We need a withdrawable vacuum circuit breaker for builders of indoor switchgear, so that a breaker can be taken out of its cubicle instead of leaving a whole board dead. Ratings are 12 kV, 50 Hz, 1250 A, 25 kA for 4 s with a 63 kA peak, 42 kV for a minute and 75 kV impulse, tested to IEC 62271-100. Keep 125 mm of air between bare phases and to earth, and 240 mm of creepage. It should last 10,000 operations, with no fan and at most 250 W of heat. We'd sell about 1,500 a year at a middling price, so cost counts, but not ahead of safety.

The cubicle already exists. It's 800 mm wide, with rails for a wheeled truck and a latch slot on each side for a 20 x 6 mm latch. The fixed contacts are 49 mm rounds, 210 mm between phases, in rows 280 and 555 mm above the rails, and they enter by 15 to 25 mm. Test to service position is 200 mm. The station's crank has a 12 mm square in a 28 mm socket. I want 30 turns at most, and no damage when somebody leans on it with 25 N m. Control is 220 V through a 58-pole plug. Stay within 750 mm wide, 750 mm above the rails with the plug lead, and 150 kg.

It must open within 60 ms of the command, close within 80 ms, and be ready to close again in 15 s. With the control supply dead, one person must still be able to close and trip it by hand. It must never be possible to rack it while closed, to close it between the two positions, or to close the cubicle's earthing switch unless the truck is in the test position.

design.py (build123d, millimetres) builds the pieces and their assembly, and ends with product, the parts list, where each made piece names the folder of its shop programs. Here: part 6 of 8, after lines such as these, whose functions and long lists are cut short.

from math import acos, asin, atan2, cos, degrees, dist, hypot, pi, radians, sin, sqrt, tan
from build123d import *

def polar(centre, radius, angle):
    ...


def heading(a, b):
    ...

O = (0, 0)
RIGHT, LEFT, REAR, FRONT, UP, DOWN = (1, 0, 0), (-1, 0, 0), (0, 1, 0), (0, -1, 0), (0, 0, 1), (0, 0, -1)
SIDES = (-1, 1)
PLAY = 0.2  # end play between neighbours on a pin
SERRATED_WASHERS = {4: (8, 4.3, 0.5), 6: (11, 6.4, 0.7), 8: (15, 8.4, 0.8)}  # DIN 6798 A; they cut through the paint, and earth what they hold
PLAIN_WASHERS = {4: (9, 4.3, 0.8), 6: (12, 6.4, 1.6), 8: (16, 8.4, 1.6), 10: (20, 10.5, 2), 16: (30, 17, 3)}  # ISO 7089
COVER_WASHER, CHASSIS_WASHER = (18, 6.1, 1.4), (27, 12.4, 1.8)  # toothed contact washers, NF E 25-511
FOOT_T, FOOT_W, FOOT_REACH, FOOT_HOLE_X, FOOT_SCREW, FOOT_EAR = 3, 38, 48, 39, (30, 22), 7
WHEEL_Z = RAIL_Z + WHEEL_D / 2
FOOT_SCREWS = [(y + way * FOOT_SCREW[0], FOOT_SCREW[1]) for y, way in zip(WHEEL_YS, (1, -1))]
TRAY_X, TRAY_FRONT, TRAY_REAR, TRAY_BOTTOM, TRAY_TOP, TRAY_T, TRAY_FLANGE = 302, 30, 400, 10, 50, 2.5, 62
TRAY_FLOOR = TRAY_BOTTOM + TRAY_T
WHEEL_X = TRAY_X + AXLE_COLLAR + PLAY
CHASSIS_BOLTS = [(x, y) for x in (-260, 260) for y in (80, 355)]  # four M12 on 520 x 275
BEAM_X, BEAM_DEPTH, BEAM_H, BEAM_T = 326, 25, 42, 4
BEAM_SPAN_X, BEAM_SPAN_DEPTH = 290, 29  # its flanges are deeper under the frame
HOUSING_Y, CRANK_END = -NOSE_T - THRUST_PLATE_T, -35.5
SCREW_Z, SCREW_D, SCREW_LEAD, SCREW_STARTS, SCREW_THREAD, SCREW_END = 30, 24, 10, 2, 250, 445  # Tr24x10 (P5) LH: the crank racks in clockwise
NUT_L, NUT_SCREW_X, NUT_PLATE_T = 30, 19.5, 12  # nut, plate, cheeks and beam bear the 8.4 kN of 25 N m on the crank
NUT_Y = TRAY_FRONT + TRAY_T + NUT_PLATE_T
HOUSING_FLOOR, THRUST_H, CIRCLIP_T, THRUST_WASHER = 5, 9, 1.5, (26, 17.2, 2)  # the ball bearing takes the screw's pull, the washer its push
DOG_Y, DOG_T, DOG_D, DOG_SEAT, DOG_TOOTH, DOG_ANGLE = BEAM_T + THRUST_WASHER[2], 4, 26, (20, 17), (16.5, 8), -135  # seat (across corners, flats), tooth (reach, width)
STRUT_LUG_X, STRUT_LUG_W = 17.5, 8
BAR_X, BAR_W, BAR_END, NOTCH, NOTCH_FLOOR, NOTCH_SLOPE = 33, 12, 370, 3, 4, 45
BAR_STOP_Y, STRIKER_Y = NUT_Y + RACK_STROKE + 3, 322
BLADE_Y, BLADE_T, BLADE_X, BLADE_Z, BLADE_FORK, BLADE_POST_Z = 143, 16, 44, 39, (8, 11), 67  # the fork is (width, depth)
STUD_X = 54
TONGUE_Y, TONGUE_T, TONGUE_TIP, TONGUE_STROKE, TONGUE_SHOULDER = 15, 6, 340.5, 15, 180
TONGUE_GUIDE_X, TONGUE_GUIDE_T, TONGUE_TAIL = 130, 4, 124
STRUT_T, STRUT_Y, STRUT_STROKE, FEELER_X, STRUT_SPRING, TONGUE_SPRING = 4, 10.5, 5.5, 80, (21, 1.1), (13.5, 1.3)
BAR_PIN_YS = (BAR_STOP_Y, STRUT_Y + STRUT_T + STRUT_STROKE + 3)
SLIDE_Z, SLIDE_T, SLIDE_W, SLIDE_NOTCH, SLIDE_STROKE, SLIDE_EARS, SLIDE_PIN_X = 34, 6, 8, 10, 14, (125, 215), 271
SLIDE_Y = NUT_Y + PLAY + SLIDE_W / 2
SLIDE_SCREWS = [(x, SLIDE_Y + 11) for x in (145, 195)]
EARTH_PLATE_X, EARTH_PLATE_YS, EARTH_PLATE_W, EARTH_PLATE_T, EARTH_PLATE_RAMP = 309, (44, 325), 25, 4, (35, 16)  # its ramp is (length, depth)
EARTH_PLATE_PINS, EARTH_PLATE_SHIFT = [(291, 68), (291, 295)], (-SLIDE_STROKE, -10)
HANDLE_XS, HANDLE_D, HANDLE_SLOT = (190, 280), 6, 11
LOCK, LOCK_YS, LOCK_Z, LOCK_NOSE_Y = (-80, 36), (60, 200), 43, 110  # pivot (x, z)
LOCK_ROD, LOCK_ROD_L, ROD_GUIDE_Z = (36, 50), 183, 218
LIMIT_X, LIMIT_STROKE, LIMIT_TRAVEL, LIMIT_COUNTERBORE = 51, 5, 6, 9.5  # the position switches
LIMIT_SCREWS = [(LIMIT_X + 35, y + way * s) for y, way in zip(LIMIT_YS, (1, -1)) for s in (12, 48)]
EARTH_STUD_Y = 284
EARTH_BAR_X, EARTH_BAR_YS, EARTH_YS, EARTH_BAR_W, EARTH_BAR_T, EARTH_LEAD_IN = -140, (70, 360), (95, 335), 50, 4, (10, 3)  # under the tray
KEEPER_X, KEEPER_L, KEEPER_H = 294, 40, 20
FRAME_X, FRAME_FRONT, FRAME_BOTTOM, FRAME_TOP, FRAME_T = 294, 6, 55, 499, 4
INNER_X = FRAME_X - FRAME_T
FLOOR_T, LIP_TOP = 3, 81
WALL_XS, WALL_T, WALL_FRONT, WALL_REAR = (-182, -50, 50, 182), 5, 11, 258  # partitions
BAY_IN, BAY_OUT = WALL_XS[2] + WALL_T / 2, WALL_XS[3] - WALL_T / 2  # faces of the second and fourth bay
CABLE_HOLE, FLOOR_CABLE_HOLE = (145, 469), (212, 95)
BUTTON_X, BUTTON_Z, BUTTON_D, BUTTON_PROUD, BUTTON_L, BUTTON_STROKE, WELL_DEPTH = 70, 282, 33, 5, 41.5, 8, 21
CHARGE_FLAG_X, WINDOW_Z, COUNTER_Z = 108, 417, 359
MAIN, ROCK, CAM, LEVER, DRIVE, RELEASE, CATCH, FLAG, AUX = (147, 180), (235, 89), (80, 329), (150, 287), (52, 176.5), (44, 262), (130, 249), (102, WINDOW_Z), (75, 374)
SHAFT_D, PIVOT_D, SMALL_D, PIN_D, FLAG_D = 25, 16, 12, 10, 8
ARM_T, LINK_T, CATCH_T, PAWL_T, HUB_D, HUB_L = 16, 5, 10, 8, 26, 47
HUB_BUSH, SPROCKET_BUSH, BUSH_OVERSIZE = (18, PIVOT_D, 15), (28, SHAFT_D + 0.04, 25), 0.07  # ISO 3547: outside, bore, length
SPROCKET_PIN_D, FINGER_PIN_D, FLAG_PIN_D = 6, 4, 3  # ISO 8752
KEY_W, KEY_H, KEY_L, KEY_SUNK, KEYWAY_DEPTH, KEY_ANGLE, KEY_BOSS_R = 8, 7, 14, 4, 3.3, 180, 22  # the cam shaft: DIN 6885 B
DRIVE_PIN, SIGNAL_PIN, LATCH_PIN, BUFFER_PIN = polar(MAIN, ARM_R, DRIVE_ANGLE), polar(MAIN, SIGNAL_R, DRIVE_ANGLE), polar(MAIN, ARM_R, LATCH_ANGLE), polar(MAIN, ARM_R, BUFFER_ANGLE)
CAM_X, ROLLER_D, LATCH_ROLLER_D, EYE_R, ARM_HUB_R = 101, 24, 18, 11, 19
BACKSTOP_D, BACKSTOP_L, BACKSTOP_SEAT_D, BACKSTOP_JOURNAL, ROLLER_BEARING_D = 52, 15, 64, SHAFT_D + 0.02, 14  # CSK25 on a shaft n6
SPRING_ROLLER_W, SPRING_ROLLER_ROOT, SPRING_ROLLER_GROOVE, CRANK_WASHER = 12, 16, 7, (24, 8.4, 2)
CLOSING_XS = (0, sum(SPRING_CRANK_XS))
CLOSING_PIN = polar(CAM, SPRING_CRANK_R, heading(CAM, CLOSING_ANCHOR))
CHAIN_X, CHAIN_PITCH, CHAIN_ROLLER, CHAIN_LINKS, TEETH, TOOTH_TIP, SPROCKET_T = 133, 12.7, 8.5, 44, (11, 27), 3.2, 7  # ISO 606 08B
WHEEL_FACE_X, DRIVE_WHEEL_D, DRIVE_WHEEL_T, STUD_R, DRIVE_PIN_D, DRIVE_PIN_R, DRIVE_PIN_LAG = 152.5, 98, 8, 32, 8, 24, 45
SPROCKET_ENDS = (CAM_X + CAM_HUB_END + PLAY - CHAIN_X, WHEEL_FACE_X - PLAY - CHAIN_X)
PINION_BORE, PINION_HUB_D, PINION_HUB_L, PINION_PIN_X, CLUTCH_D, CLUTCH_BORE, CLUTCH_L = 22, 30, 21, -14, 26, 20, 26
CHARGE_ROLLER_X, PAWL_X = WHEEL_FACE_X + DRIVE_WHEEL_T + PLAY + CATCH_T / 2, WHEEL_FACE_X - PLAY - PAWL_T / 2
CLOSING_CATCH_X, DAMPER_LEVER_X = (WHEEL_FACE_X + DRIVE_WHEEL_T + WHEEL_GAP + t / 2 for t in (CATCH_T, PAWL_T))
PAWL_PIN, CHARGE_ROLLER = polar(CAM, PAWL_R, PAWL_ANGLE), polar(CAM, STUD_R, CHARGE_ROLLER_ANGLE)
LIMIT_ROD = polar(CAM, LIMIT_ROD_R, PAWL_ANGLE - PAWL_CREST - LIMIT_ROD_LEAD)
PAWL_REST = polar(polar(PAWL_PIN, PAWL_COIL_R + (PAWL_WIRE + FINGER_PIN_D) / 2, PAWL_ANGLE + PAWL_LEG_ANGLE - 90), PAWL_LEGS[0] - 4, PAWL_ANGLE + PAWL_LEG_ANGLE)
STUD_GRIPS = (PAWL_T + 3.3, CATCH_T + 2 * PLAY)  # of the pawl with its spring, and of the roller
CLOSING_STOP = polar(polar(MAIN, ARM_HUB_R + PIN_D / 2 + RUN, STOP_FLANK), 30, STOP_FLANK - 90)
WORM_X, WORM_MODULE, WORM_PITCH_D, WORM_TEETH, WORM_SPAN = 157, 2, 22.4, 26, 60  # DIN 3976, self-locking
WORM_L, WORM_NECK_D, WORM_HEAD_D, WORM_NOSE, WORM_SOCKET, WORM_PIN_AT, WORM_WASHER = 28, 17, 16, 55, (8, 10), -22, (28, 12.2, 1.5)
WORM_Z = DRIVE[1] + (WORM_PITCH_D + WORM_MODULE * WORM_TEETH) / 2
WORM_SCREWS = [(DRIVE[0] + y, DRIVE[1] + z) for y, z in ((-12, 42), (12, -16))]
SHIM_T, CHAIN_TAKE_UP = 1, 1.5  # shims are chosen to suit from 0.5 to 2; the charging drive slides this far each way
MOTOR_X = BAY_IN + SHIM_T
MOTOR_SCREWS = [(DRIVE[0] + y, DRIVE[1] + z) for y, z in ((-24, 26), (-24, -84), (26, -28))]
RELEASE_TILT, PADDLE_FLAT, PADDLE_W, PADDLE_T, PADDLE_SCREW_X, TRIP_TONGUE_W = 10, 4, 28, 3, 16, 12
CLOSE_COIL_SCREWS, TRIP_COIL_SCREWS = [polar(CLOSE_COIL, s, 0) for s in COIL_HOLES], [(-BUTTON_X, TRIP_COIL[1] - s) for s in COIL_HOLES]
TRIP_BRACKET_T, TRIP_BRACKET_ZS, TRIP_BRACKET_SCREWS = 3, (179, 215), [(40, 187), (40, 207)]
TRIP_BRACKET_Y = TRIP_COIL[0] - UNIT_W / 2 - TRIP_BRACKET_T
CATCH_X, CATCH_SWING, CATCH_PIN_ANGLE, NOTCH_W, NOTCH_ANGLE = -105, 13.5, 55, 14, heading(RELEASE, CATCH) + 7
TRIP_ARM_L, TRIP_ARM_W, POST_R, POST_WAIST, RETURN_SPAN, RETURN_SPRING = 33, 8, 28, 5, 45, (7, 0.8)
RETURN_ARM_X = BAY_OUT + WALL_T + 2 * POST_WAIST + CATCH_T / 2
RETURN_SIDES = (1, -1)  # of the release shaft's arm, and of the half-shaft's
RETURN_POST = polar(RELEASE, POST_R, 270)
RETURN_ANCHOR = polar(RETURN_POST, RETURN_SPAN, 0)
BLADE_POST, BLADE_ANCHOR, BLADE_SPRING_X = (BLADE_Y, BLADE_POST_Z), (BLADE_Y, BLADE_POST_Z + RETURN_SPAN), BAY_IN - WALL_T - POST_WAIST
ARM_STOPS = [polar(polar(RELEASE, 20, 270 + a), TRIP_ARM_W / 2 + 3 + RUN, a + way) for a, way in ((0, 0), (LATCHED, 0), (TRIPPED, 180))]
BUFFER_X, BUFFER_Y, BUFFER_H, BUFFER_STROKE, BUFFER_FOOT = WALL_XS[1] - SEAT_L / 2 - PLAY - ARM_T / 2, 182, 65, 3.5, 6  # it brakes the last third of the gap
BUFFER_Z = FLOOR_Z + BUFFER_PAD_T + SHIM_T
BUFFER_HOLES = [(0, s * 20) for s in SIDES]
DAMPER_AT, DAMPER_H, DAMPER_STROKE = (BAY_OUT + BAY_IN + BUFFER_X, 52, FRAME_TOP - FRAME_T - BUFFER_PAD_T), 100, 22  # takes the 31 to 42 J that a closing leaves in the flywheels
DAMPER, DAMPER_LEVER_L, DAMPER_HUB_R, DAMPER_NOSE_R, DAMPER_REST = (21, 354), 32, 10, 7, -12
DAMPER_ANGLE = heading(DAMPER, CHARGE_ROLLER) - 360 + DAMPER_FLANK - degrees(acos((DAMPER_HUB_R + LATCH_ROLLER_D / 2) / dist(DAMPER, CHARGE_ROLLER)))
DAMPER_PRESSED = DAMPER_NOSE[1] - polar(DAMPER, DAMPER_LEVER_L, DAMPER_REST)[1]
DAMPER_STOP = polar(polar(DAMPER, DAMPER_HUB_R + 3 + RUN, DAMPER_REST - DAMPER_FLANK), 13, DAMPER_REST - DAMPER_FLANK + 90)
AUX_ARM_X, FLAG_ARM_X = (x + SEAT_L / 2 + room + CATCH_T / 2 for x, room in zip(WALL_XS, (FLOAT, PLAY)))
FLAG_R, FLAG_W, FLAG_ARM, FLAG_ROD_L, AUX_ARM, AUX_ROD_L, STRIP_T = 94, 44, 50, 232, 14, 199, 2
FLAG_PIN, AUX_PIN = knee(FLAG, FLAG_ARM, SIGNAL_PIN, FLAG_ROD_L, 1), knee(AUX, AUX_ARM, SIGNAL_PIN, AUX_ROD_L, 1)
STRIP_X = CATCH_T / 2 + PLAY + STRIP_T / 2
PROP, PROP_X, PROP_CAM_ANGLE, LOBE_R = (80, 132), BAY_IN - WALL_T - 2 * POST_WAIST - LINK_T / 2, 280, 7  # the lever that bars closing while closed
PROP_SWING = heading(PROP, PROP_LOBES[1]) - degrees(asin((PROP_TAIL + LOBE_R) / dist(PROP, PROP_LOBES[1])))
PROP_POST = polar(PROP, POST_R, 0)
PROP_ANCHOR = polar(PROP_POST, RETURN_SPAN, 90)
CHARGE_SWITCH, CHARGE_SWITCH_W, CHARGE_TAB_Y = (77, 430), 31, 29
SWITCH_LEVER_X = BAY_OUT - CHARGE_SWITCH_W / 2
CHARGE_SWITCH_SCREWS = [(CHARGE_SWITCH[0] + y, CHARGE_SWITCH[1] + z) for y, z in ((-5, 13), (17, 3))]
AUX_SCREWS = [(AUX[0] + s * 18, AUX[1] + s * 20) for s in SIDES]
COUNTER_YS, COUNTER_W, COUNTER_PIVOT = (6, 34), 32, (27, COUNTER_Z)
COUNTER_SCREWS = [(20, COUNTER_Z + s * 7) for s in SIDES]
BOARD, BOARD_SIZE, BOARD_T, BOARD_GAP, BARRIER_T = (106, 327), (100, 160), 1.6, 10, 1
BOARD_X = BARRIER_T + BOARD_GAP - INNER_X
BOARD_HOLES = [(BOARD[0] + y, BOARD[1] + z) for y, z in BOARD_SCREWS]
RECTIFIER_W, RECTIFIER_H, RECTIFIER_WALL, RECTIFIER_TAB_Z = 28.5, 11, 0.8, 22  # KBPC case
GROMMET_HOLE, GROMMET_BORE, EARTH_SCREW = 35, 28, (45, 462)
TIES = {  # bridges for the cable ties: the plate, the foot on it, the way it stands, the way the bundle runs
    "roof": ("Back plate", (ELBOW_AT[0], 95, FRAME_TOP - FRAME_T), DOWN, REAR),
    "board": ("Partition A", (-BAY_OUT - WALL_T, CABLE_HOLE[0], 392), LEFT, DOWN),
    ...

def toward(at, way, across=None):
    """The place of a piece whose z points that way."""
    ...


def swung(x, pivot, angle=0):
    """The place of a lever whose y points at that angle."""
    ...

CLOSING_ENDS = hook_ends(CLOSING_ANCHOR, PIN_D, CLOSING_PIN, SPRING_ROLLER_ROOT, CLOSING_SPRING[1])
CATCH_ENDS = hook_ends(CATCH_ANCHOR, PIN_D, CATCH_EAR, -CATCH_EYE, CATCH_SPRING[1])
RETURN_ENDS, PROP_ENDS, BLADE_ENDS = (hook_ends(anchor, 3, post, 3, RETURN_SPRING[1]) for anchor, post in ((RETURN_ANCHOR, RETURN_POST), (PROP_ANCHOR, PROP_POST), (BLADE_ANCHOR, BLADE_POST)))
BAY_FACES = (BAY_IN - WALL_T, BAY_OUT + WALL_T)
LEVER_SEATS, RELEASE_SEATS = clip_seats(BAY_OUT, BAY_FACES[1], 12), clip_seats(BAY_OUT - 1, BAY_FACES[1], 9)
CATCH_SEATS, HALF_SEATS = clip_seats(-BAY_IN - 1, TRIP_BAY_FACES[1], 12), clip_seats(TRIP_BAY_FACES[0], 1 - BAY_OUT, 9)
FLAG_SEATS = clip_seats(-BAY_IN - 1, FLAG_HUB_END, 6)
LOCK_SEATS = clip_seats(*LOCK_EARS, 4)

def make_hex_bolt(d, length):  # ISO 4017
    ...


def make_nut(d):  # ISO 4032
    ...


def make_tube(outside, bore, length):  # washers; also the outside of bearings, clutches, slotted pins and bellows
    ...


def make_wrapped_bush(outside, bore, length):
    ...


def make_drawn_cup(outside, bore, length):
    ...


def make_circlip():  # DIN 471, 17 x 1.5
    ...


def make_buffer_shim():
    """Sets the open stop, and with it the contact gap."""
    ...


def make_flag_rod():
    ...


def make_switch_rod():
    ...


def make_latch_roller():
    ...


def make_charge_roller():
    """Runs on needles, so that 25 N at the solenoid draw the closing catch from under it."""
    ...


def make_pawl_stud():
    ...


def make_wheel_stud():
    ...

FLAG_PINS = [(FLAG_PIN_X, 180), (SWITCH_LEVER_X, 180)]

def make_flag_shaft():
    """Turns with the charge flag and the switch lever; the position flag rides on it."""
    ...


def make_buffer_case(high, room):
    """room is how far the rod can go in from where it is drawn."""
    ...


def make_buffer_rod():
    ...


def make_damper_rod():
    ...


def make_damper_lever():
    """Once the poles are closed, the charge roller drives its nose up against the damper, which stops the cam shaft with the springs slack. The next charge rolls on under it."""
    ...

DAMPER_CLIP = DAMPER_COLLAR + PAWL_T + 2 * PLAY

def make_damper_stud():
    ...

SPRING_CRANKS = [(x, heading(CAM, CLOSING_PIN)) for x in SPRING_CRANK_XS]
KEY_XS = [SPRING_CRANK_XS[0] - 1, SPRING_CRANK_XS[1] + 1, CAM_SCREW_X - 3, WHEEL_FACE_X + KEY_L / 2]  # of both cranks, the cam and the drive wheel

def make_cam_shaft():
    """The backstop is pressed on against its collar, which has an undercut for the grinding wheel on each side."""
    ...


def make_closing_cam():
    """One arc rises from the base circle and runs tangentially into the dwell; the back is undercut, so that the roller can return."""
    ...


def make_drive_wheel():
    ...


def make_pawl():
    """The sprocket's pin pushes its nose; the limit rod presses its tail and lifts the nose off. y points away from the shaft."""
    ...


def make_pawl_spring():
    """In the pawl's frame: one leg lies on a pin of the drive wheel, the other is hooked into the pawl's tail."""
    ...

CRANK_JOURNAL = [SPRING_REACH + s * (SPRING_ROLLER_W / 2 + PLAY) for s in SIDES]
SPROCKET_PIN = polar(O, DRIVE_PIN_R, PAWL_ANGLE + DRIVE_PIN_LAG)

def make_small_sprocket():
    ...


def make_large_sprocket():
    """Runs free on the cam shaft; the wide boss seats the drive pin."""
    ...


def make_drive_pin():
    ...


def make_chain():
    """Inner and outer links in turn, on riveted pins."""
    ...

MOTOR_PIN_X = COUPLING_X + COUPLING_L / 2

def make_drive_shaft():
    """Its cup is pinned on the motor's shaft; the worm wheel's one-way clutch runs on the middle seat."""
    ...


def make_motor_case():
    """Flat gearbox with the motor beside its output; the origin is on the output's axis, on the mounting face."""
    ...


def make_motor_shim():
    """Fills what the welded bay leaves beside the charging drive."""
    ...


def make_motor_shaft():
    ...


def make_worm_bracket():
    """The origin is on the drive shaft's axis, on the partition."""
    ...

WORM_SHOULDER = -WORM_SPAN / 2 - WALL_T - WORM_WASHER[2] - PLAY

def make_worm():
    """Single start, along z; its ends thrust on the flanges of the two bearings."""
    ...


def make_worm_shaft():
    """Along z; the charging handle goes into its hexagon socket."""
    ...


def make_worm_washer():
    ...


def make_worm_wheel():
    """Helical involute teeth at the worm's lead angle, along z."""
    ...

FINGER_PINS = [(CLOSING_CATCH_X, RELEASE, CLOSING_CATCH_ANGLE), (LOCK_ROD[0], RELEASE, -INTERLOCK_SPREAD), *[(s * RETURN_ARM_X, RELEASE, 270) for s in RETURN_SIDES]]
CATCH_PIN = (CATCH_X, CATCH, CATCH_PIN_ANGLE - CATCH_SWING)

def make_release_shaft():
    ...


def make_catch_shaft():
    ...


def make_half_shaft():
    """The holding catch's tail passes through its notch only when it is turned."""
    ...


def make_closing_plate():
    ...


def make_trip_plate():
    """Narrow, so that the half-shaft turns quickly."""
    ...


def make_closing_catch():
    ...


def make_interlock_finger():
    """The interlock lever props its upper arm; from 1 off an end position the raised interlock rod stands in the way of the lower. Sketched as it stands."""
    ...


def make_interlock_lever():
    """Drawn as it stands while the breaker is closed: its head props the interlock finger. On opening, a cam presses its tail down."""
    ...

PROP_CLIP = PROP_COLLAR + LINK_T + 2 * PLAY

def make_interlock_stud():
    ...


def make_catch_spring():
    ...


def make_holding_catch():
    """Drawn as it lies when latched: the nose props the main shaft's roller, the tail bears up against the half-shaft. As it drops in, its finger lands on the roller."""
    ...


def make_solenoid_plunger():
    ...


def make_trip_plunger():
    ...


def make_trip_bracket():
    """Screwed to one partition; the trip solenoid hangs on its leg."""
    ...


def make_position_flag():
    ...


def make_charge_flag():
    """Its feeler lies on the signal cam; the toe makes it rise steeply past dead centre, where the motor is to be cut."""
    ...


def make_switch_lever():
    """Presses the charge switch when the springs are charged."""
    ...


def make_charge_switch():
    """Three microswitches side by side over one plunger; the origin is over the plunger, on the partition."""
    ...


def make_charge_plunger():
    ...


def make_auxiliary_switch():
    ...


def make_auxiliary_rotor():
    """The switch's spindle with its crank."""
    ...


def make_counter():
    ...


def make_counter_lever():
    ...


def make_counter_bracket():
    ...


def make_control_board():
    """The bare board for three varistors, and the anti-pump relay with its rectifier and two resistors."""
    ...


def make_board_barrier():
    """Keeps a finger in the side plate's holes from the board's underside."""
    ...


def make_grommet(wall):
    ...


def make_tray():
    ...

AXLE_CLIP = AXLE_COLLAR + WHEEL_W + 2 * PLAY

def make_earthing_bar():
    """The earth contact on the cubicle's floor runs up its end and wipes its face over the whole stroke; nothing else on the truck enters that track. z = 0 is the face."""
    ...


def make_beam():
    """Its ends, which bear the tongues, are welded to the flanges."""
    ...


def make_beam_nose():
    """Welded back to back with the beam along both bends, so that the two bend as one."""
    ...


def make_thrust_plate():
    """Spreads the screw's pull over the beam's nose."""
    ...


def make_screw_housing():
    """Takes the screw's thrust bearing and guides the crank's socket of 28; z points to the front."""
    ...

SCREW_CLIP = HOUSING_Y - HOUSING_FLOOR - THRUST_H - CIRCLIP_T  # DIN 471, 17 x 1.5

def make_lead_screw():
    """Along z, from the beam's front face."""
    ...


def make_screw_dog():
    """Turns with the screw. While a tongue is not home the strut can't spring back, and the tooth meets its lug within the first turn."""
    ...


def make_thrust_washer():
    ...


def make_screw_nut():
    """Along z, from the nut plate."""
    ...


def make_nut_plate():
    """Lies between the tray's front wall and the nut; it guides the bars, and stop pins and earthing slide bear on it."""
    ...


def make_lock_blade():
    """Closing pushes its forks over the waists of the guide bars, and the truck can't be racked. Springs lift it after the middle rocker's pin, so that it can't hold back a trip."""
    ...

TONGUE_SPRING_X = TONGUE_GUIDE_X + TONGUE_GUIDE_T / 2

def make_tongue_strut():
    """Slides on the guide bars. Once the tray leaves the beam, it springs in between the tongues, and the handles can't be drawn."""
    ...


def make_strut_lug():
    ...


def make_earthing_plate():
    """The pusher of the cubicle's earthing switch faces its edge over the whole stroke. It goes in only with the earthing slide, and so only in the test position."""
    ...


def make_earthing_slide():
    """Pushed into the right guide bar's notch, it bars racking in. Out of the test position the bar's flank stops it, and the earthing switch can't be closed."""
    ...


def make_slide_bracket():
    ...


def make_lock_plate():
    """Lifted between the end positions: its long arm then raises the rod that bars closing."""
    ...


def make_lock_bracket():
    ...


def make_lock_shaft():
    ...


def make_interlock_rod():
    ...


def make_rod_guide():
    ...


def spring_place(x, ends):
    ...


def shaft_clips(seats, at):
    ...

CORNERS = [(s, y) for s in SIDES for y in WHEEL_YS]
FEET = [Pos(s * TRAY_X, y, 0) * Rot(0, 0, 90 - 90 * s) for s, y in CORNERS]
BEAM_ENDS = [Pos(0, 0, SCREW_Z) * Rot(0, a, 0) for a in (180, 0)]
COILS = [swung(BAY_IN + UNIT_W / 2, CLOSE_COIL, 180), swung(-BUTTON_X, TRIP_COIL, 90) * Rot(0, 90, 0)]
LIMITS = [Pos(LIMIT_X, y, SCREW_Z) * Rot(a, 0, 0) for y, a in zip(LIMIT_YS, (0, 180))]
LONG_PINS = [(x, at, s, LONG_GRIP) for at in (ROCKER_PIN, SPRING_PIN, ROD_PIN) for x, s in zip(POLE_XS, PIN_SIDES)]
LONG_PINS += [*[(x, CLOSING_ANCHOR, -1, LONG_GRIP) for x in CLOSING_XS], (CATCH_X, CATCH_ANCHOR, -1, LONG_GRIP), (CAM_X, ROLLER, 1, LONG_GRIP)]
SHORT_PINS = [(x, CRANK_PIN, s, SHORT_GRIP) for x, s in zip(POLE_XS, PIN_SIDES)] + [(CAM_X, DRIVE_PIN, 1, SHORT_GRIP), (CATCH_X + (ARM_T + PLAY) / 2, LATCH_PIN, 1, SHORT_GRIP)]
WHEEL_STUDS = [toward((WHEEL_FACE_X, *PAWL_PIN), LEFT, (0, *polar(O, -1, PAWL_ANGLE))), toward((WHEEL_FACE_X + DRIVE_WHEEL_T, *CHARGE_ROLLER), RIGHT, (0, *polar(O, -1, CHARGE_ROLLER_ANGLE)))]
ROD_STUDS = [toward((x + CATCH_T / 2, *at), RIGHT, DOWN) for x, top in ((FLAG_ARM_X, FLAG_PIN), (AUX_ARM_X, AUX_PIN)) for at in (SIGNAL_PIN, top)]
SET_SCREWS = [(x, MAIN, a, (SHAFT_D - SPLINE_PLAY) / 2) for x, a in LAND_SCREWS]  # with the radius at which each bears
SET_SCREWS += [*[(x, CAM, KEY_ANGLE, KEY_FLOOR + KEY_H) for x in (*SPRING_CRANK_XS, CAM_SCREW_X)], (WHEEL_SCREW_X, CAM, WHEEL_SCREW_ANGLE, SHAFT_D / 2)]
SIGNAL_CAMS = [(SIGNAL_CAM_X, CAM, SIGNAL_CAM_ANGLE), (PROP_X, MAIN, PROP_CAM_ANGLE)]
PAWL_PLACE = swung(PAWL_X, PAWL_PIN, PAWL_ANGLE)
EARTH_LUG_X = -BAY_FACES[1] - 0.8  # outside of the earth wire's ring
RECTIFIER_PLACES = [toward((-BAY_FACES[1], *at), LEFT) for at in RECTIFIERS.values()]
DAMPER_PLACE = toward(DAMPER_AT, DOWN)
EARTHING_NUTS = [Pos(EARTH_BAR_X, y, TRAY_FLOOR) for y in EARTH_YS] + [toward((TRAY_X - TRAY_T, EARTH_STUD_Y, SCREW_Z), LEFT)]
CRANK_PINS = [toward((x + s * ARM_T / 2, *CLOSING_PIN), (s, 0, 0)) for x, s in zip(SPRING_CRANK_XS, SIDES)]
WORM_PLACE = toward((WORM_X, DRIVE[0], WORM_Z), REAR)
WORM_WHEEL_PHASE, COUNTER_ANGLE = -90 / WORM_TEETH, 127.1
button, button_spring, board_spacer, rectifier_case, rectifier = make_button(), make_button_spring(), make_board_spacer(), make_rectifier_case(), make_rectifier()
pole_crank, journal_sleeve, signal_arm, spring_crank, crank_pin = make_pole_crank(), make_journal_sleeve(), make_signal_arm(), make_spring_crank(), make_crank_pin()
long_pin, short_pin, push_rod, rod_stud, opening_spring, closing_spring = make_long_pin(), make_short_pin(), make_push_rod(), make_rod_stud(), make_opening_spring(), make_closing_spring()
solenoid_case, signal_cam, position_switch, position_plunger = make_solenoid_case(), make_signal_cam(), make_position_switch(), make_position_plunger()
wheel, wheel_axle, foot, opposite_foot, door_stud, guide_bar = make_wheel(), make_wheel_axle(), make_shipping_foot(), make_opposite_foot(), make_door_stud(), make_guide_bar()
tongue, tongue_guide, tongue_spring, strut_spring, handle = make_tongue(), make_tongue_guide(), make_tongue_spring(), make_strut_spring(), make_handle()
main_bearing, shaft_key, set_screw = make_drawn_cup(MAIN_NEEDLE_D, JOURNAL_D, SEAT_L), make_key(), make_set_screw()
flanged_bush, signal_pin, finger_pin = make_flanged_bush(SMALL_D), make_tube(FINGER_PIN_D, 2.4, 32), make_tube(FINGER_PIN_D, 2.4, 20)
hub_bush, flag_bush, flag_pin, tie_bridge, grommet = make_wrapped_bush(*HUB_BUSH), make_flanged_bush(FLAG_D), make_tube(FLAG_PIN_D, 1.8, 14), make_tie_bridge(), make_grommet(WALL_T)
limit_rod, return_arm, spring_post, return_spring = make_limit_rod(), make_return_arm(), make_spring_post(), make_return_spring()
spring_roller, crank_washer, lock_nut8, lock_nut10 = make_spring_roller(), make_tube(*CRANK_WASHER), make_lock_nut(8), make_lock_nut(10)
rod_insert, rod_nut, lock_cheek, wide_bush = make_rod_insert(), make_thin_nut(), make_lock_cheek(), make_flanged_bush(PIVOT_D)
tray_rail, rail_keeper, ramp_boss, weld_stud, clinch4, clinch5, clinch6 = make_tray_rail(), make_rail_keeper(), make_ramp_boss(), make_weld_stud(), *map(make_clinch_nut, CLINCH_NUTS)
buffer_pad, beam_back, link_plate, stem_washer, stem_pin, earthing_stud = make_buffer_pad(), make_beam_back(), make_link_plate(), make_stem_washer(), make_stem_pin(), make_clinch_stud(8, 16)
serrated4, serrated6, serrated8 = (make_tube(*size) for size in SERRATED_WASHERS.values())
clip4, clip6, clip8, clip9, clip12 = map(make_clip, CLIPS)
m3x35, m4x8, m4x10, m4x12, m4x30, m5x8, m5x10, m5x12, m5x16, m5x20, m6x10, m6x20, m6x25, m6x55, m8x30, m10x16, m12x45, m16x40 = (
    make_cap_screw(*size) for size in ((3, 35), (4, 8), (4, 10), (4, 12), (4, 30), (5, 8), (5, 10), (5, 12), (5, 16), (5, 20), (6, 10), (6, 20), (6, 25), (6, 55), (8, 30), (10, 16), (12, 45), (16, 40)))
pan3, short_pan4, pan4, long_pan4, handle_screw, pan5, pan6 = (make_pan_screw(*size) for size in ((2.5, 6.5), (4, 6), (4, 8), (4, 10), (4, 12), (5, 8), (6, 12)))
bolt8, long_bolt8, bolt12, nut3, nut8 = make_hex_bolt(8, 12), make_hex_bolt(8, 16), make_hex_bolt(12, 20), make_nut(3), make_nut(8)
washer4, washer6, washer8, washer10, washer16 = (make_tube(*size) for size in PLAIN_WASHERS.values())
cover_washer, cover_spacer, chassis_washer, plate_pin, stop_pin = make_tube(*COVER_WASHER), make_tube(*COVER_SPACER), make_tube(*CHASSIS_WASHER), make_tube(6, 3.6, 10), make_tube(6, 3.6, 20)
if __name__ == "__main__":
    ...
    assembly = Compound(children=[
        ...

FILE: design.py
        Pos(BUFFER_X, BUFFER_Y, BUFFER_Z - SHIM_T) * make_buffer_shim(),  # Buffer shim-1
        Pos(BUFFER_X, BUFFER_Y, BUFFER_Z) * make_buffer_case(BUFFER_H, 2),  # Buffer case-1
        Pos(BUFFER_X, BUFFER_Y, BUFFER_Z + BUFFER_H) * make_buffer_rod(),  # Buffer rod-1
        *[Pos(BUFFER_X, BUFFER_Y, BUFFER_Z) * Pos(*at, BUFFER_FOOT) * m5x16 for at in BUFFER_HOLES],  # Buffer screw
        DAMPER_PLACE * make_buffer_case(DAMPER_H, DAMPER_STROKE - DAMPER_PRESSED),  # Damper case-1
        DAMPER_PLACE * Pos(0, 0, DAMPER_H) * make_damper_rod(),  # Damper rod-1
        *[DAMPER_PLACE * Pos(*at, BUFFER_FOOT) * m5x12 for at in BUFFER_HOLES],  # Damper screw
        swung(DAMPER_LEVER_X, DAMPER, DAMPER_ANGLE) * make_damper_lever(),  # Damper lever-1
        toward((BAY_OUT, *DAMPER), LEFT) * make_damper_stud(),  # Damper stud-1
        toward((BAY_OUT - DAMPER_CLIP, *DAMPER), LEFT) * clip8,  # Damper clip-1
        toward((BAY_FACES[1], *DAMPER), RIGHT) * washer8,  # Damper washer-1
        toward((BAY_FACES[1] + PLAIN_WASHERS[8][2], *DAMPER), RIGHT) * lock_nut8,  # Damper nut-1
        toward((BAY_FACES[1], *DAMPER_STOP), LEFT) * stop_pin,  # Damper stop-1

        swung(0, CAM) * make_cam_shaft(),  # Cam shaft-1
        *[swung(x, CAM, KEY_ANGLE) * shaft_key for x in KEY_XS],  # Shaft key
        swung(CAM_X, CAM) * make_closing_cam(),  # Closing cam-1
        *[swung(*seat) * signal_cam for seat in SIGNAL_CAMS],  # Signal cam
        swung(WHEEL_FACE_X, CAM) * make_drive_wheel(),  # Drive wheel-1
        WHEEL_STUDS[0] * make_pawl_stud(),  # Pawl stud-1
        WHEEL_STUDS[1] * make_wheel_stud(),  # Wheel stud-1
        *[place * Pos(0, 0, grip) * clip8 for place, grip in zip(WHEEL_STUDS, STUD_GRIPS)],  # Wheel stud clip
        PAWL_PLACE * make_pawl(),  # Pawl-1
        PAWL_PLACE * make_pawl_spring(),  # Pawl spring-1
        toward((WHEEL_FACE_X + DRIVE_WHEEL_T - 1.5, *PAWL_REST), LEFT) * finger_pin,  # Rest pin-1
        swung(CHARGE_ROLLER_X, CHARGE_ROLLER) * make_charge_roller(),  # Charge roller-1
        toward((CHARGE_ROLLER_X - CATCH_T / 2, *CHARGE_ROLLER), RIGHT) * make_drawn_cup(ROLLER_BEARING_D, PIN_D, CATCH_T),  # Roller bearing-1
        swung(CATCH_X, LATCH_PIN) * make_latch_roller(),  # Latch roller-1
        *[toward((x, *at), LEFT) * limit_rod for x, at in ((BAY_OUT, LIMIT_ROD), (-BAY_IN, CLOSING_STOP))],  # Limit rod
        *[swung(x, CAM, a) * spring_crank for x, a in SPRING_CRANKS],  # Spring crank
        *[place * crank_pin for place in CRANK_PINS],  # Crank pin
        *[swung(x, CLOSING_PIN) * spring_roller for x in CLOSING_XS],  # Spring roller
        *[place * Pos(0, 0, CRANK_JOURNAL[1]) * crank_washer for place in CRANK_PINS],  # Crank washer
        *[place * Pos(0, 0, CRANK_JOURNAL[1] + CRANK_WASHER[2]) * lock_nut8 for place in CRANK_PINS],  # Crank nut
        *[spring_place(x, CLOSING_ENDS) * closing_spring for x in CLOSING_XS],  # Closing spring
        swung(CHAIN_X, CAM) * make_large_sprocket(),  # Large sprocket-1
        toward((CHAIN_X + SPROCKET_ENDS[0] + 1, *CAM), RIGHT) * make_wrapped_bush(*SPROCKET_BUSH),  # Sprocket bush-1
        swung(CHAIN_X, CAM) * toward((0, *SPROCKET_PIN), RIGHT) * make_drive_pin(),  # Drive pin-1
        swung(CHAIN_X, DRIVE) * make_small_sprocket(),  # Small sprocket-1
        swung(CHAIN_X + PINION_PIN_X, DRIVE, 90) * Pos(0, 0, -14) * make_tube(SPROCKET_PIN_D, 3.6, 28),  # Sprocket pin-1
        Pos(CHAIN_X, 0, 0) * make_chain(),  # Chain-1
        swung(0, DRIVE) * make_drive_shaft(),  # Drive shaft-1
        swung(MOTOR_PIN_X, DRIVE, 90) * Pos(0, 0, -10) * finger_pin,  # Motor pin-1
        swung(MOTOR_X, DRIVE) * make_motor_case(),  # Motor case-1
        swung(MOTOR_X, DRIVE) * make_motor_shaft(),  # Motor shaft-1
        swung(BAY_IN, DRIVE) * make_motor_shim(),  # Motor shim-1
        *[toward((BAY_FACES[0], *at), LEFT) * washer6 for at in MOTOR_SCREWS],  # Motor washer
        *[toward((BAY_FACES[0] - PLAIN_WASHERS[6][2], *at), LEFT) * m6x20 for at in MOTOR_SCREWS],  # Motor screw
        swung(BAY_OUT, DRIVE) * make_worm_bracket(),  # Worm bracket-1
        *[toward((BAY_FACES[1], *at), RIGHT) * m5x10 for at in WORM_SCREWS],  # Worm bracket screw
        WORM_PLACE * make_worm(),  # Worm-1
        WORM_PLACE * make_worm_shaft(),  # Worm shaft-1
        WORM_PLACE * toward((0, -8, WORM_PIN_AT), REAR) * make_tube(FINGER_PIN_D, 2.4, 16),  # Worm pin-1
        WORM_PLACE * Pos(0, 0, WORM_SHOULDER + PLAY) * make_worm_washer(),  # Worm washer-1
        *[toward((WORM_X, DRIVE[0] + s * WORM_SPAN / 2, WORM_Z), (0, -s, 0)) * flanged_bush for s in SIDES],  # Worm bearing
        toward((WORM_X, *DRIVE), RIGHT, UP) * Rot(0, 0, WORM_WHEEL_PHASE) * make_worm_wheel(),  # Worm wheel-1
        toward((WORM_X - CLUTCH_L / 2, *DRIVE), RIGHT) * make_drawn_cup(CLUTCH_D, CLUTCH_BORE, CLUTCH_L),  # Worm clutch-1
        toward((BAY_OUT - WALL_T, *DRIVE), LEFT) * wide_bush,  # Drive bush-1

        *[toward((s * x, *RELEASE), (s * way, 0, 0)) * flanged_bush for s in (1, -1) for x, way in ((BAY_IN, 1), (BAY_OUT, -1))],  # Flanged bush
        *[toward((-x, *CATCH), way) * wide_bush for x, way in ((BAY_IN, LEFT), (BAY_OUT, RIGHT))],  # Catch bush
        swung(0, RELEASE, RELEASE_TILT) * make_release_shaft(),  # Release shaft-1
        swung(BUTTON_X, RELEASE, RELEASE_TILT) * make_closing_plate(),  # Closing plate-1
        swung(*FINGER_PINS[0]) * make_closing_catch(),  # Closing catch-1
        swung(*FINGER_PINS[1]) * make_interlock_finger(),  # Interlock finger-1
        *[swung(*seat) * return_arm for seat in FINGER_PINS[2:]],  # Return arm
        *[toward((s * (RETURN_ARM_X - CATCH_T / 2), *RETURN_POST), (-s, 0, 0)) * spring_post for s in RETURN_SIDES],  # Spring post
        *[toward((s * BAY_FACES[1], *RETURN_ANCHOR), (s, 0, 0)) * spring_post for s in RETURN_SIDES],  # Spring post
        *[spring_place(s * (BAY_FACES[1] + POST_WAIST), RETURN_ENDS) * return_spring for s in RETURN_SIDES],  # Return spring
        *[toward((s * BAY_OUT, *at), (s, 0, 0)) * stop_pin for s, at in zip((1, -1, -1), ARM_STOPS)],  # Arm stop
        *[swung(*seat) * Pos(0, 0, -10) * finger_pin for seat in FINGER_PINS],  # Finger pin
        swung(PROP_X, PROP, -PROP_SWING) * make_interlock_lever(),  # Interlock lever-1
        toward((BAY_FACES[0], *PROP), LEFT) * make_interlock_stud(),  # Interlock stud-1
        toward((BAY_FACES[0] - PROP_CLIP, *PROP), LEFT) * clip8,  # Interlock clip-1
        toward((PROP_X + LINK_T / 2, *PROP_POST), RIGHT) * spring_post,  # Spring post-5
        toward((BAY_FACES[0], *PROP_ANCHOR), LEFT) * spring_post,  # Spring post-6

        spring_place(BAY_FACES[0] - POST_WAIST, PROP_ENDS) * return_spring,  # Return spring-3
        swung(0, RELEASE) * make_half_shaft(),  # Half shaft-1
        swung(-BUTTON_X, RELEASE) * make_trip_plate(),  # Trip plate-1
        *[swung(x + s * PADDLE_SCREW_X / 2, RELEASE, a) * toward((0, -PADDLE_FLAT - PADDLE_T, 0), FRONT) * m4x10 for x, a in ((BUTTON_X, RELEASE_TILT), (-BUTTON_X, 0)) for s in SIDES],  # Plate screw
        swung(0, CATCH) * make_catch_shaft(),  # Catch shaft-1
        swung(CATCH_X, CATCH, -CATCH_SWING) * make_holding_catch(),  # Holding catch-1
        swung(*CATCH_PIN) * Pos(0, 0, -14) * make_tube(FINGER_PIN_D, 2.4, 28),  # Catch pin-1
        spring_place(CATCH_X, CATCH_ENDS) * make_catch_spring(),  # Catch spring-1
        *[place * clip9 for place in shaft_clips(RELEASE_SEATS + HALF_SEATS, RELEASE)],  # Shaft clip
        *[place * solenoid_case for place in COILS],  # Solenoid case
        COILS[0] * make_solenoid_plunger(),  # Solenoid plunger-1
        COILS[1] * make_trip_plunger(),  # Trip plunger-1
        *[toward((BAY_FACES[0], *at), LEFT) * m4x8 for at in CLOSE_COIL_SCREWS],  # Solenoid screw
        Pos() * make_trip_bracket(),  # Trip bracket-1
        *[toward((x, TRIP_BRACKET_Y, z), FRONT) * short_pan4 for x, z in TRIP_COIL_SCREWS],  # Trip coil screw
        *[toward((-BAY_IN - TRIP_BRACKET_T, *at), LEFT) * m5x8 for at in TRIP_BRACKET_SCREWS],  # Trip bracket screw

        *[toward((x, *FLAG), way) * flag_bush for x, way in ((-BAY_IN, LEFT), (BAY_FACES[1], RIGHT))],  # Flag bush
        swung(0, FLAG) * make_flag_shaft(),  # Flag shaft-1
        *[place * clip6 for place in shaft_clips(FLAG_SEATS, FLAG)],  # Flag clip
        swung(0, FLAG) * make_position_flag(),  # Position flag-1
        ROD_STUDS[1] * make_tube(5, 4, -8),  # Flag insert-1
        swung(CHARGE_FLAG_X, FLAG) * make_charge_flag(),  # Charge flag-1
        swung(SWITCH_LEVER_X, FLAG, FLAG_PINS[1][1]) * make_switch_lever(),  # Switch lever-1
        *[swung(x, FLAG, a) * Pos(0, 0, -7) * flag_pin for x, a in FLAG_PINS],  # Flag pin
        swung(FLAG_ARM_X + STRIP_X, SIGNAL_PIN, heading(SIGNAL_PIN, FLAG_PIN)) * make_flag_rod(),  # Flag rod-1
        swung(AUX_ARM_X + STRIP_X, SIGNAL_PIN, heading(SIGNAL_PIN, AUX_PIN)) * make_switch_rod(),  # Switch rod-1
        *[place * rod_stud for place in ROD_STUDS],  # Rod stud
        swung(-BAY_IN, AUX) * make_auxiliary_switch(),  # Auxiliary switch-1
        swung(-BAY_IN, AUX, heading(AUX, AUX_PIN)) * make_auxiliary_rotor(),  # Auxiliary rotor-1
        *[toward((-BAY_FACES[0], *at), RIGHT) * m4x10 for at in AUX_SCREWS],  # Auxiliary screw
        swung(BAY_OUT, CHARGE_SWITCH) * make_charge_switch(),  # Charge switch-1
        swung(BAY_OUT, CHARGE_SWITCH) * make_charge_plunger(),  # Charge plunger-1
        *[toward((BAY_OUT - CHARGE_SWITCH_W, *at), LEFT) * m3x35 for at in CHARGE_SWITCH_SCREWS],  # Charge switch screw
        Pos(0, 0, COUNTER_Z) * make_counter(),  # Counter-1
        swung(0, COUNTER_PIVOT, COUNTER_ANGLE) * make_counter_lever(),  # Counter lever-1
        Pos(0, 0, COUNTER_Z) * make_counter_bracket(),  # Counter bracket-1
        *[toward((x, COUNTER_YS[1] + STRIP_T, COUNTER_Z), REAR) * long_pan4 for x in (-10, 0)],  # Counter screw
        *[toward((STRIP_T - BAY_FACES[0], *at), RIGHT) * pan4 for at in COUNTER_SCREWS],  # Counter bracket screw
        toward((BOARD_X, *BOARD), RIGHT) * make_control_board(),  # Control board-1
        toward((-INNER_X, *BOARD), RIGHT) * make_board_barrier(),  # Board barrier-1
        *[toward((BARRIER_T - INNER_X, *at), RIGHT) * board_spacer for at in BOARD_HOLES],  # Board spacer
        *[toward((BOARD_X + BOARD_T, *at), RIGHT) * pan4 for at in BOARD_HOLES],  # Board screw
        *[place * rectifier_case for place in RECTIFIER_PLACES],  # Rectifier case
        *[place * rectifier for place in RECTIFIER_PLACES],  # Rectifier
        *[place * Pos(0, 0, RECTIFIER_H) * m5x16 for place in RECTIFIER_PLACES],  # Rectifier screw
        *[toward(*place) * tie_bridge for _, *place in TIES.values()],  # Tie bridge
        *[toward((x, *CABLE_HOLE), RIGHT) * grommet for x in WALL_XS],  # Grommet
        Pos(*FLOOR_CABLE_HOLE, FRAME_BOTTOM + FLOOR_T / 2) * make_grommet(FLOOR_T),  # Floor grommet-1
        toward((-BAY_OUT, *EARTH_SCREW), RIGHT) * make_hex_bolt(5, 16),  # Earth stud-1
        toward((EARTH_LUG_X, *EARTH_SCREW), LEFT) * make_tube(10, 5.3, 1),  # Earth washer-1
        toward((EARTH_LUG_X - 1, *EARTH_SCREW), LEFT) * make_nut(5),  # Earth nut-1

        Pos() * make_tray(),  # Tray-1
        *[Pos(0, 0, TRAY_TOP - TRAY_T / 2) * Rot(0, 90 - 90 * s, 0) * tray_rail for s in SIDES],  # Tray rail
        *[toward((*at, TRAY_TOP - TRAY_T), DOWN) * chassis_washer for at in CHASSIS_BOLTS],  # Chassis washer
        *[toward((*at, TRAY_TOP - TRAY_T - CHASSIS_WASHER[2]), DOWN) * bolt12 for at in CHASSIS_BOLTS],  # Chassis bolt
        *[place * foot for place in FEET[1:3]],  # Shipping foot
        *[place * opposite_foot for place in FEET[::3]],  # Opposite foot
        *[toward((s * (TRAY_X - TRAY_T), *at), (-s, 0, 0)) * clinch6 for s in SIDES for at in FOOT_SCREWS],  # Foot nut
        *[toward((s * (TRAY_X + FOOT_T), *at), (s, 0, 0)) * m6x10 for s in SIDES for at in FOOT_SCREWS],  # Foot screw
        *[toward((s * TRAY_X, y, WHEEL_Z), (s, 0, 0)) * wheel_axle for s, y in CORNERS],  # Wheel axle
        *[toward((s * (TRAY_X - TRAY_T), y, WHEEL_Z), (-s, 0, 0)) * washer10 for s, y in CORNERS],  # Axle washer
        *[toward((s * (TRAY_X - TRAY_T - PLAIN_WASHERS[10][2]), y, WHEEL_Z), (-s, 0, 0)) * lock_nut10 for s, y in CORNERS],  # Axle nut
        *[toward((s * WHEEL_X, y, WHEEL_Z), (s, 0, 0)) * wheel for s, y in CORNERS],  # Wheel
        *[toward((s * (TRAY_X + AXLE_CLIP), y, WHEEL_Z), (s, 0, 0), DOWN) * clip9 for s, y in CORNERS],  # Wheel clip
        *[Pos(s * KEEPER_X, TRAY_REAR, TRAY_TOP - KEEPER_H / 2) * rail_keeper for s in SIDES],  # Rail keeper
        toward((EARTH_BAR_X, 0, TRAY_BOTTOM - EARTH_BAR_T), DOWN, LEFT) * make_earthing_bar(),  # Earthing bar-1
        *[Pos(EARTH_BAR_X, y, TRAY_BOTTOM - EARTH_BAR_T) * earthing_stud for y in EARTH_YS],  # Earthing screw
        toward((TRAY_X, EARTH_STUD_Y, SCREW_Z), RIGHT) * long_bolt8,  # Earthing bolt-1
        *[place * serrated8 for place in EARTHING_NUTS],  # Earthing washer
        *[place * Pos(0, 0, SERRATED_WASHERS[8][2]) * nut8 for place in EARTHING_NUTS],  # Earthing nut
        Pos(0, 0, SCREW_Z) * make_beam(),  # Beam-1
        Pos(0, 0, SCREW_Z) * make_beam_nose(),  # Beam nose-1
        *[place * Pos(0, BEAM_SPAN_DEPTH, 0) * beam_back for place in BEAM_ENDS],  # Beam back
        Pos(0, HOUSING_Y, SCREW_Z) * make_thrust_plate(),  # Thrust plate-1
        *[toward((s * STUD_X, HOUSING_Y, SCREW_Z), FRONT) * door_stud for s in SIDES],  # Door stud
        *[toward((s * STUD_X, BEAM_T, SCREW_Z), REAR) * m5x20 for s in SIDES],  # Door stud screw
        toward((0, HOUSING_Y, SCREW_Z), FRONT) * make_screw_housing(),  # Screw housing-1
        *[toward((s * BAR_X, HOUSING_Y - HOUSING_FLOOR, SCREW_Z), FRONT) * m6x25 for s in SIDES],  # Housing screw
        toward((0, HOUSING_Y - HOUSING_FLOOR, SCREW_Z), FRONT) * make_tube(30, 17, THRUST_H),  # Thrust bearing-1
        toward((0, 0, SCREW_Z), REAR) * make_lead_screw(),  # Lead screw-1
        toward((0, SCREW_CLIP, SCREW_Z), REAR) * make_circlip(),  # Screw circlip-1
        toward((0, BEAM_T, SCREW_Z), REAR) * make_thrust_washer(),  # Thrust washer-1
        Pos(0, DOG_Y, SCREW_Z) * Rot(0, -DOG_ANGLE, 0) * make_screw_dog(),  # Screw dog-1
        Pos(0, TRAY_FRONT + TRAY_T, SCREW_Z) * make_nut_plate(),  # Nut plate-1
        toward((0, NUT_Y, SCREW_Z), REAR) * make_screw_nut(),  # Screw nut-1
        *[Pos(s * NUT_SCREW_X, 0, 0) * lock_cheek for s in SIDES],  # Lock cheek
        Pos(0, BLADE_Y, 0) * make_lock_blade(),  # Lock blade-1
        *[toward((s * (BLADE_SPRING_X - way * POST_WAIST), *at), (s * way, 0, 0)) * spring_post for way, at in ((1, BLADE_POST), (-1, BLADE_ANCHOR)) for s in SIDES],  # Spring post
        *[spring_place(s * BLADE_SPRING_X, BLADE_ENDS) * return_spring for s in SIDES],  # Return spring
        *[toward((s * NUT_SCREW_X, TRAY_FRONT, SCREW_Z), FRONT) * m6x55 for s in SIDES],  # Nut screw
        *[Pos(s * BAR_X, 0, SCREW_Z) * guide_bar for s in SIDES],  # Guide bar
        *[toward((s * BAR_X, y, SCREW_Z + up), DOWN) * stop_pin for y, up in zip(BAR_PIN_YS, (BAR_W / 2 - 0.5, 10)) for s in SIDES],  # Stop pin
        toward((BAR_X - BAR_W / 2, STRIKER_Y, SCREW_Z), RIGHT) * make_tube(6, 3.6, 28),  # Striker pin-1
        *[place * Pos(0, TONGUE_Y + TONGUE_T / 2, 0) * tongue for place in BEAM_ENDS],  # Tongue
        *[place * Pos(TONGUE_GUIDE_X, 0, 0) * tongue_guide for place in BEAM_ENDS],  # Tongue guide
        *[place * toward((TONGUE_SPRING_X, TONGUE_Y + TONGUE_T / 2, 0), RIGHT) * tongue_spring for place in BEAM_ENDS],  # Tongue spring
        toward((SLIDE_EARS[1], SLIDE_Y, SLIDE_Z), RIGHT) * tongue_spring,  # Tongue spring-3
        Pos(0, STRUT_Y, SCREW_Z) * make_tongue_strut(),  # Tongue strut-1
        Pos(STRUT_LUG_X, STRUT_Y, SCREW_Z) * make_strut_lug(),  # Strut lug-1
        *[toward((s * BAR_X, BEAM_T, SCREW_Z), REAR) * strut_spring for s in SIDES],  # Strut spring
        *[toward((s * FEELER_X, TRAY_FRONT, SCREW_Z), FRONT) * stop_pin for s in SIDES],  # Feeler pin
        Pos(0, SLIDE_Y, SLIDE_Z) * make_earthing_slide(),  # Earthing slide-1
        Pos(SLIDE_PIN_X, SLIDE_Y, SLIDE_Z - SLIDE_T / 2) * make_tube(6, 3.6, 22),  # Slide pin-1
        Pos(0, 0, TRAY_TOP) * make_earthing_plate(),  # Earthing plate-1
        *[toward((*at, TRAY_TOP + EARTH_PLATE_T), DOWN) * plate_pin for at in EARTH_PLATE_PINS],  # Plate pin
        Pos(0, SLIDE_Y, SLIDE_Z) * make_slide_bracket(),  # Slide bracket-1
        *[Pos(*at, TRAY_FLOOR + TRAY_T) * washer4 for at in SLIDE_SCREWS],  # Slide washer
        *[Pos(*at, TRAY_FLOOR + TRAY_T + 0.8) * pan4 for at in SLIDE_SCREWS],  # Slide screw
        *[toward((*at, TRAY_BOTTOM), DOWN) * clinch4 for at in LIMIT_SCREWS + SLIDE_SCREWS],  # Tray nut
        *[Pos(s * sum(HANDLE_XS) / 2, TONGUE_Y, SCREW_Z) * handle for s in SIDES],  # Handle
        *[place * toward((x, TONGUE_Y + TONGUE_T, 0), REAR) * handle_screw for place in BEAM_ENDS for x in HANDLE_XS],  # Handle screw
        Pos(LOCK[0], 0, LOCK[1]) * make_lock_plate(),  # Lock plate-1
        Pos(LOCK[0], 0, LOCK[1]) * make_lock_bracket(),  # Lock bracket-1
        Pos(LOCK[0], 0, LOCK[1]) * make_lock_shaft(),  # Lock shaft-1
        *[toward((LOCK[0], y, LOCK[1]), REAR, DOWN) * clip4 for y in LOCK_SEATS],  # Lock clip
        Pos(*LOCK_ROD, LOCK_Z + TRAY_T) * make_interlock_rod(),  # Interlock rod-1
        toward((BAY_FACES[0], LOCK_ROD[1], ROD_GUIDE_Z), LEFT) * make_rod_guide(),  # Rod guide-1
        *[place * position_switch for place in LIMITS],  # Position switch
        *[place * Pos(0, pressed, 0) * position_plunger for place, pressed in zip(LIMITS, (LIMIT_STROKE, 0))],  # Position plunger
        *[Pos(*at, 2 * SCREW_Z - TRAY_FLOOR - LIMIT_COUNTERBORE) * m4x30 for at in LIMIT_SCREWS],  # Position switch screw
    ])

    POLES, HAND_TURNS = (1, 2, 3), 2
    GREY, ZINC, BLACK, RED, PLUG = "#b9bdbf paint", "zinc steel", "blackened steel", "#a02a14 plastic", "#c0c2bc plastic"
    S235, DC01, C45, ALLOY, CASE, FREE, INOX = "mild steel S235", "steel DC01", "steel C45", "alloy steel 42CrMo4", "case-hardening steel 16MnCr5", "free-cutting steel 11SMnPb30", "stainless steel 304L"
    KBPC = "bridge rectifier KBPC1010, 1000 V 10 A, 6.3 tabs"

    def made(material, finish, *names):
        return {name: {"folder": name.lower().replace(" ", "_"), "material": material, "finish": finish} for name in names}

    def bought(what, *names, **more):
        return {name: {"bought": what, **more} for name in names}

    def unit(what, material, finish, **grams):
        return {name.replace("_", " "): {"bought": what, "material": material, "finish": finish, "grams": g} for name, g in grams.items()}

    def thread(male, d, pitch, start, end):
        return {"male": male, "d": d, "pitch": pitch, "from": start, "to": end}

    def some(name, *numbers):
        return [f"{name}-{n}" for n in numbers]

    def run(name, first, last):
        return some(name, *range(first, last + 1))

    def joined(how, one, *others):
        return [[other, one, how] for other in others]

    def hinge(name, on, x, at, span=None, axis=RIGHT, **more):
        return {"name": name, "type": "hinge", "on": on, "moves": name, "at": [x, *at], "axis": axis, **({"range": span} if span else {}), **more}

    def slide(name, on, at, axis, span, **more):
        return {"name": name, "type": "slide", "on": on, "moves": name, "at": at, "axis": axis, "range": span, **more}

    def stop(joint, at, *between):
        return {"joint": joint, "at": at, "between": between}

    def follower(joint, way, *between):
        return {"joint": joint, "between": between, "toward": way}

    def spring(copy, a, start, b, end):
        return {"copy": copy, "from": [a, start], "to": [b, end]}

    def put(copies, way=None, travel=0, **more):
        return {"put": [copies] if isinstance(copies, str) else copies, **({"from": way, "travel": travel} if way else {}), **more}

    def group(name, *steps):
        return {"group": name, "steps": steps}

    def pinned(kind, n):
        side = (LONG_PINS if kind == "Long" else SHORT_PINS)[n - 1][2]
        return [put(f"{kind} pin-{n}", (side, 0, 0), 41 if kind == "Long" else 30.5), put(f"{kind} pin clip-{n}", FRONT, 14)]

    def cross_pinned(name, seats, *numbers):
        """Cross pins are driven in from the end that faces the front."""
        ways = {n: polar(O, 1, seats[n - 1][2] + 90) for n in numbers}
        return [put(f"{name}-{n}", (0, -abs(y), z if y < 0.01 else -z), 38) for n, (y, z) in ways.items()]

    def set_screws(first, last):
        return [put(f"Set screw-{n}", (0, *polar(O, 1, SET_SCREWS[n - 1][2])), 15) for n in range(first, last + 1)]

    def outward(name, count, travel):
        """Copies on the left, then on the right, each from its own side."""
        return [put(run(name, 1 + k * count, (k + 1) * count), (s, 0, 0), travel) for k, s in enumerate(SIDES)]

    def bridges(plate):
        return [put(f"Tie bridge-{n}", way, 15) for n, (on, _, way, _) in enumerate(TIES.values(), 1) if on == plate]

    def bushed(hub):
        return [put(f"Hub bush-{2 * hub - 1}", LEFT, 20), put(f"Hub bush-{2 * hub}", RIGHT, 20)]

    def under_flange(copies, side):
        return put(copies, path=[[-side * (TRAY_FLANGE + 5), 0, 0], [0, 0, TRAY_TOP]])

    def under_flanges(*sides):
        return [under_flange(copies, s) for copies, s in zip(sides, SIDES)]

    pieces = {
        **made(S235, GREY, "Floor", "Back plate", "Left side plate", "Right side plate", "Partition A", "Partition B", "Partition C", "Partition D", "Main seat", "Bearing seat", "Frame pad", "Ramp boss", "Spring clevis", "Buffer pad",
               "Backstop seat", "Spring lug"),
        **made(DC01, GREY, "Front cover", "Shield", "Left wing", "Right wing", "Plug striker", "Tie bridge"),
        **made(DC01, ZINC, "Left ramp", "Right ramp", "Tray", "Tray rail", "Shipping foot", "Opposite foot", "Lock plate", "Lock bracket", "Slide bracket", "Counter bracket", "Closing plate", "Trip plate", "Flag rod", "Switch rod",
               "Buffer shim", "Motor shim", "Backstop retainer"),
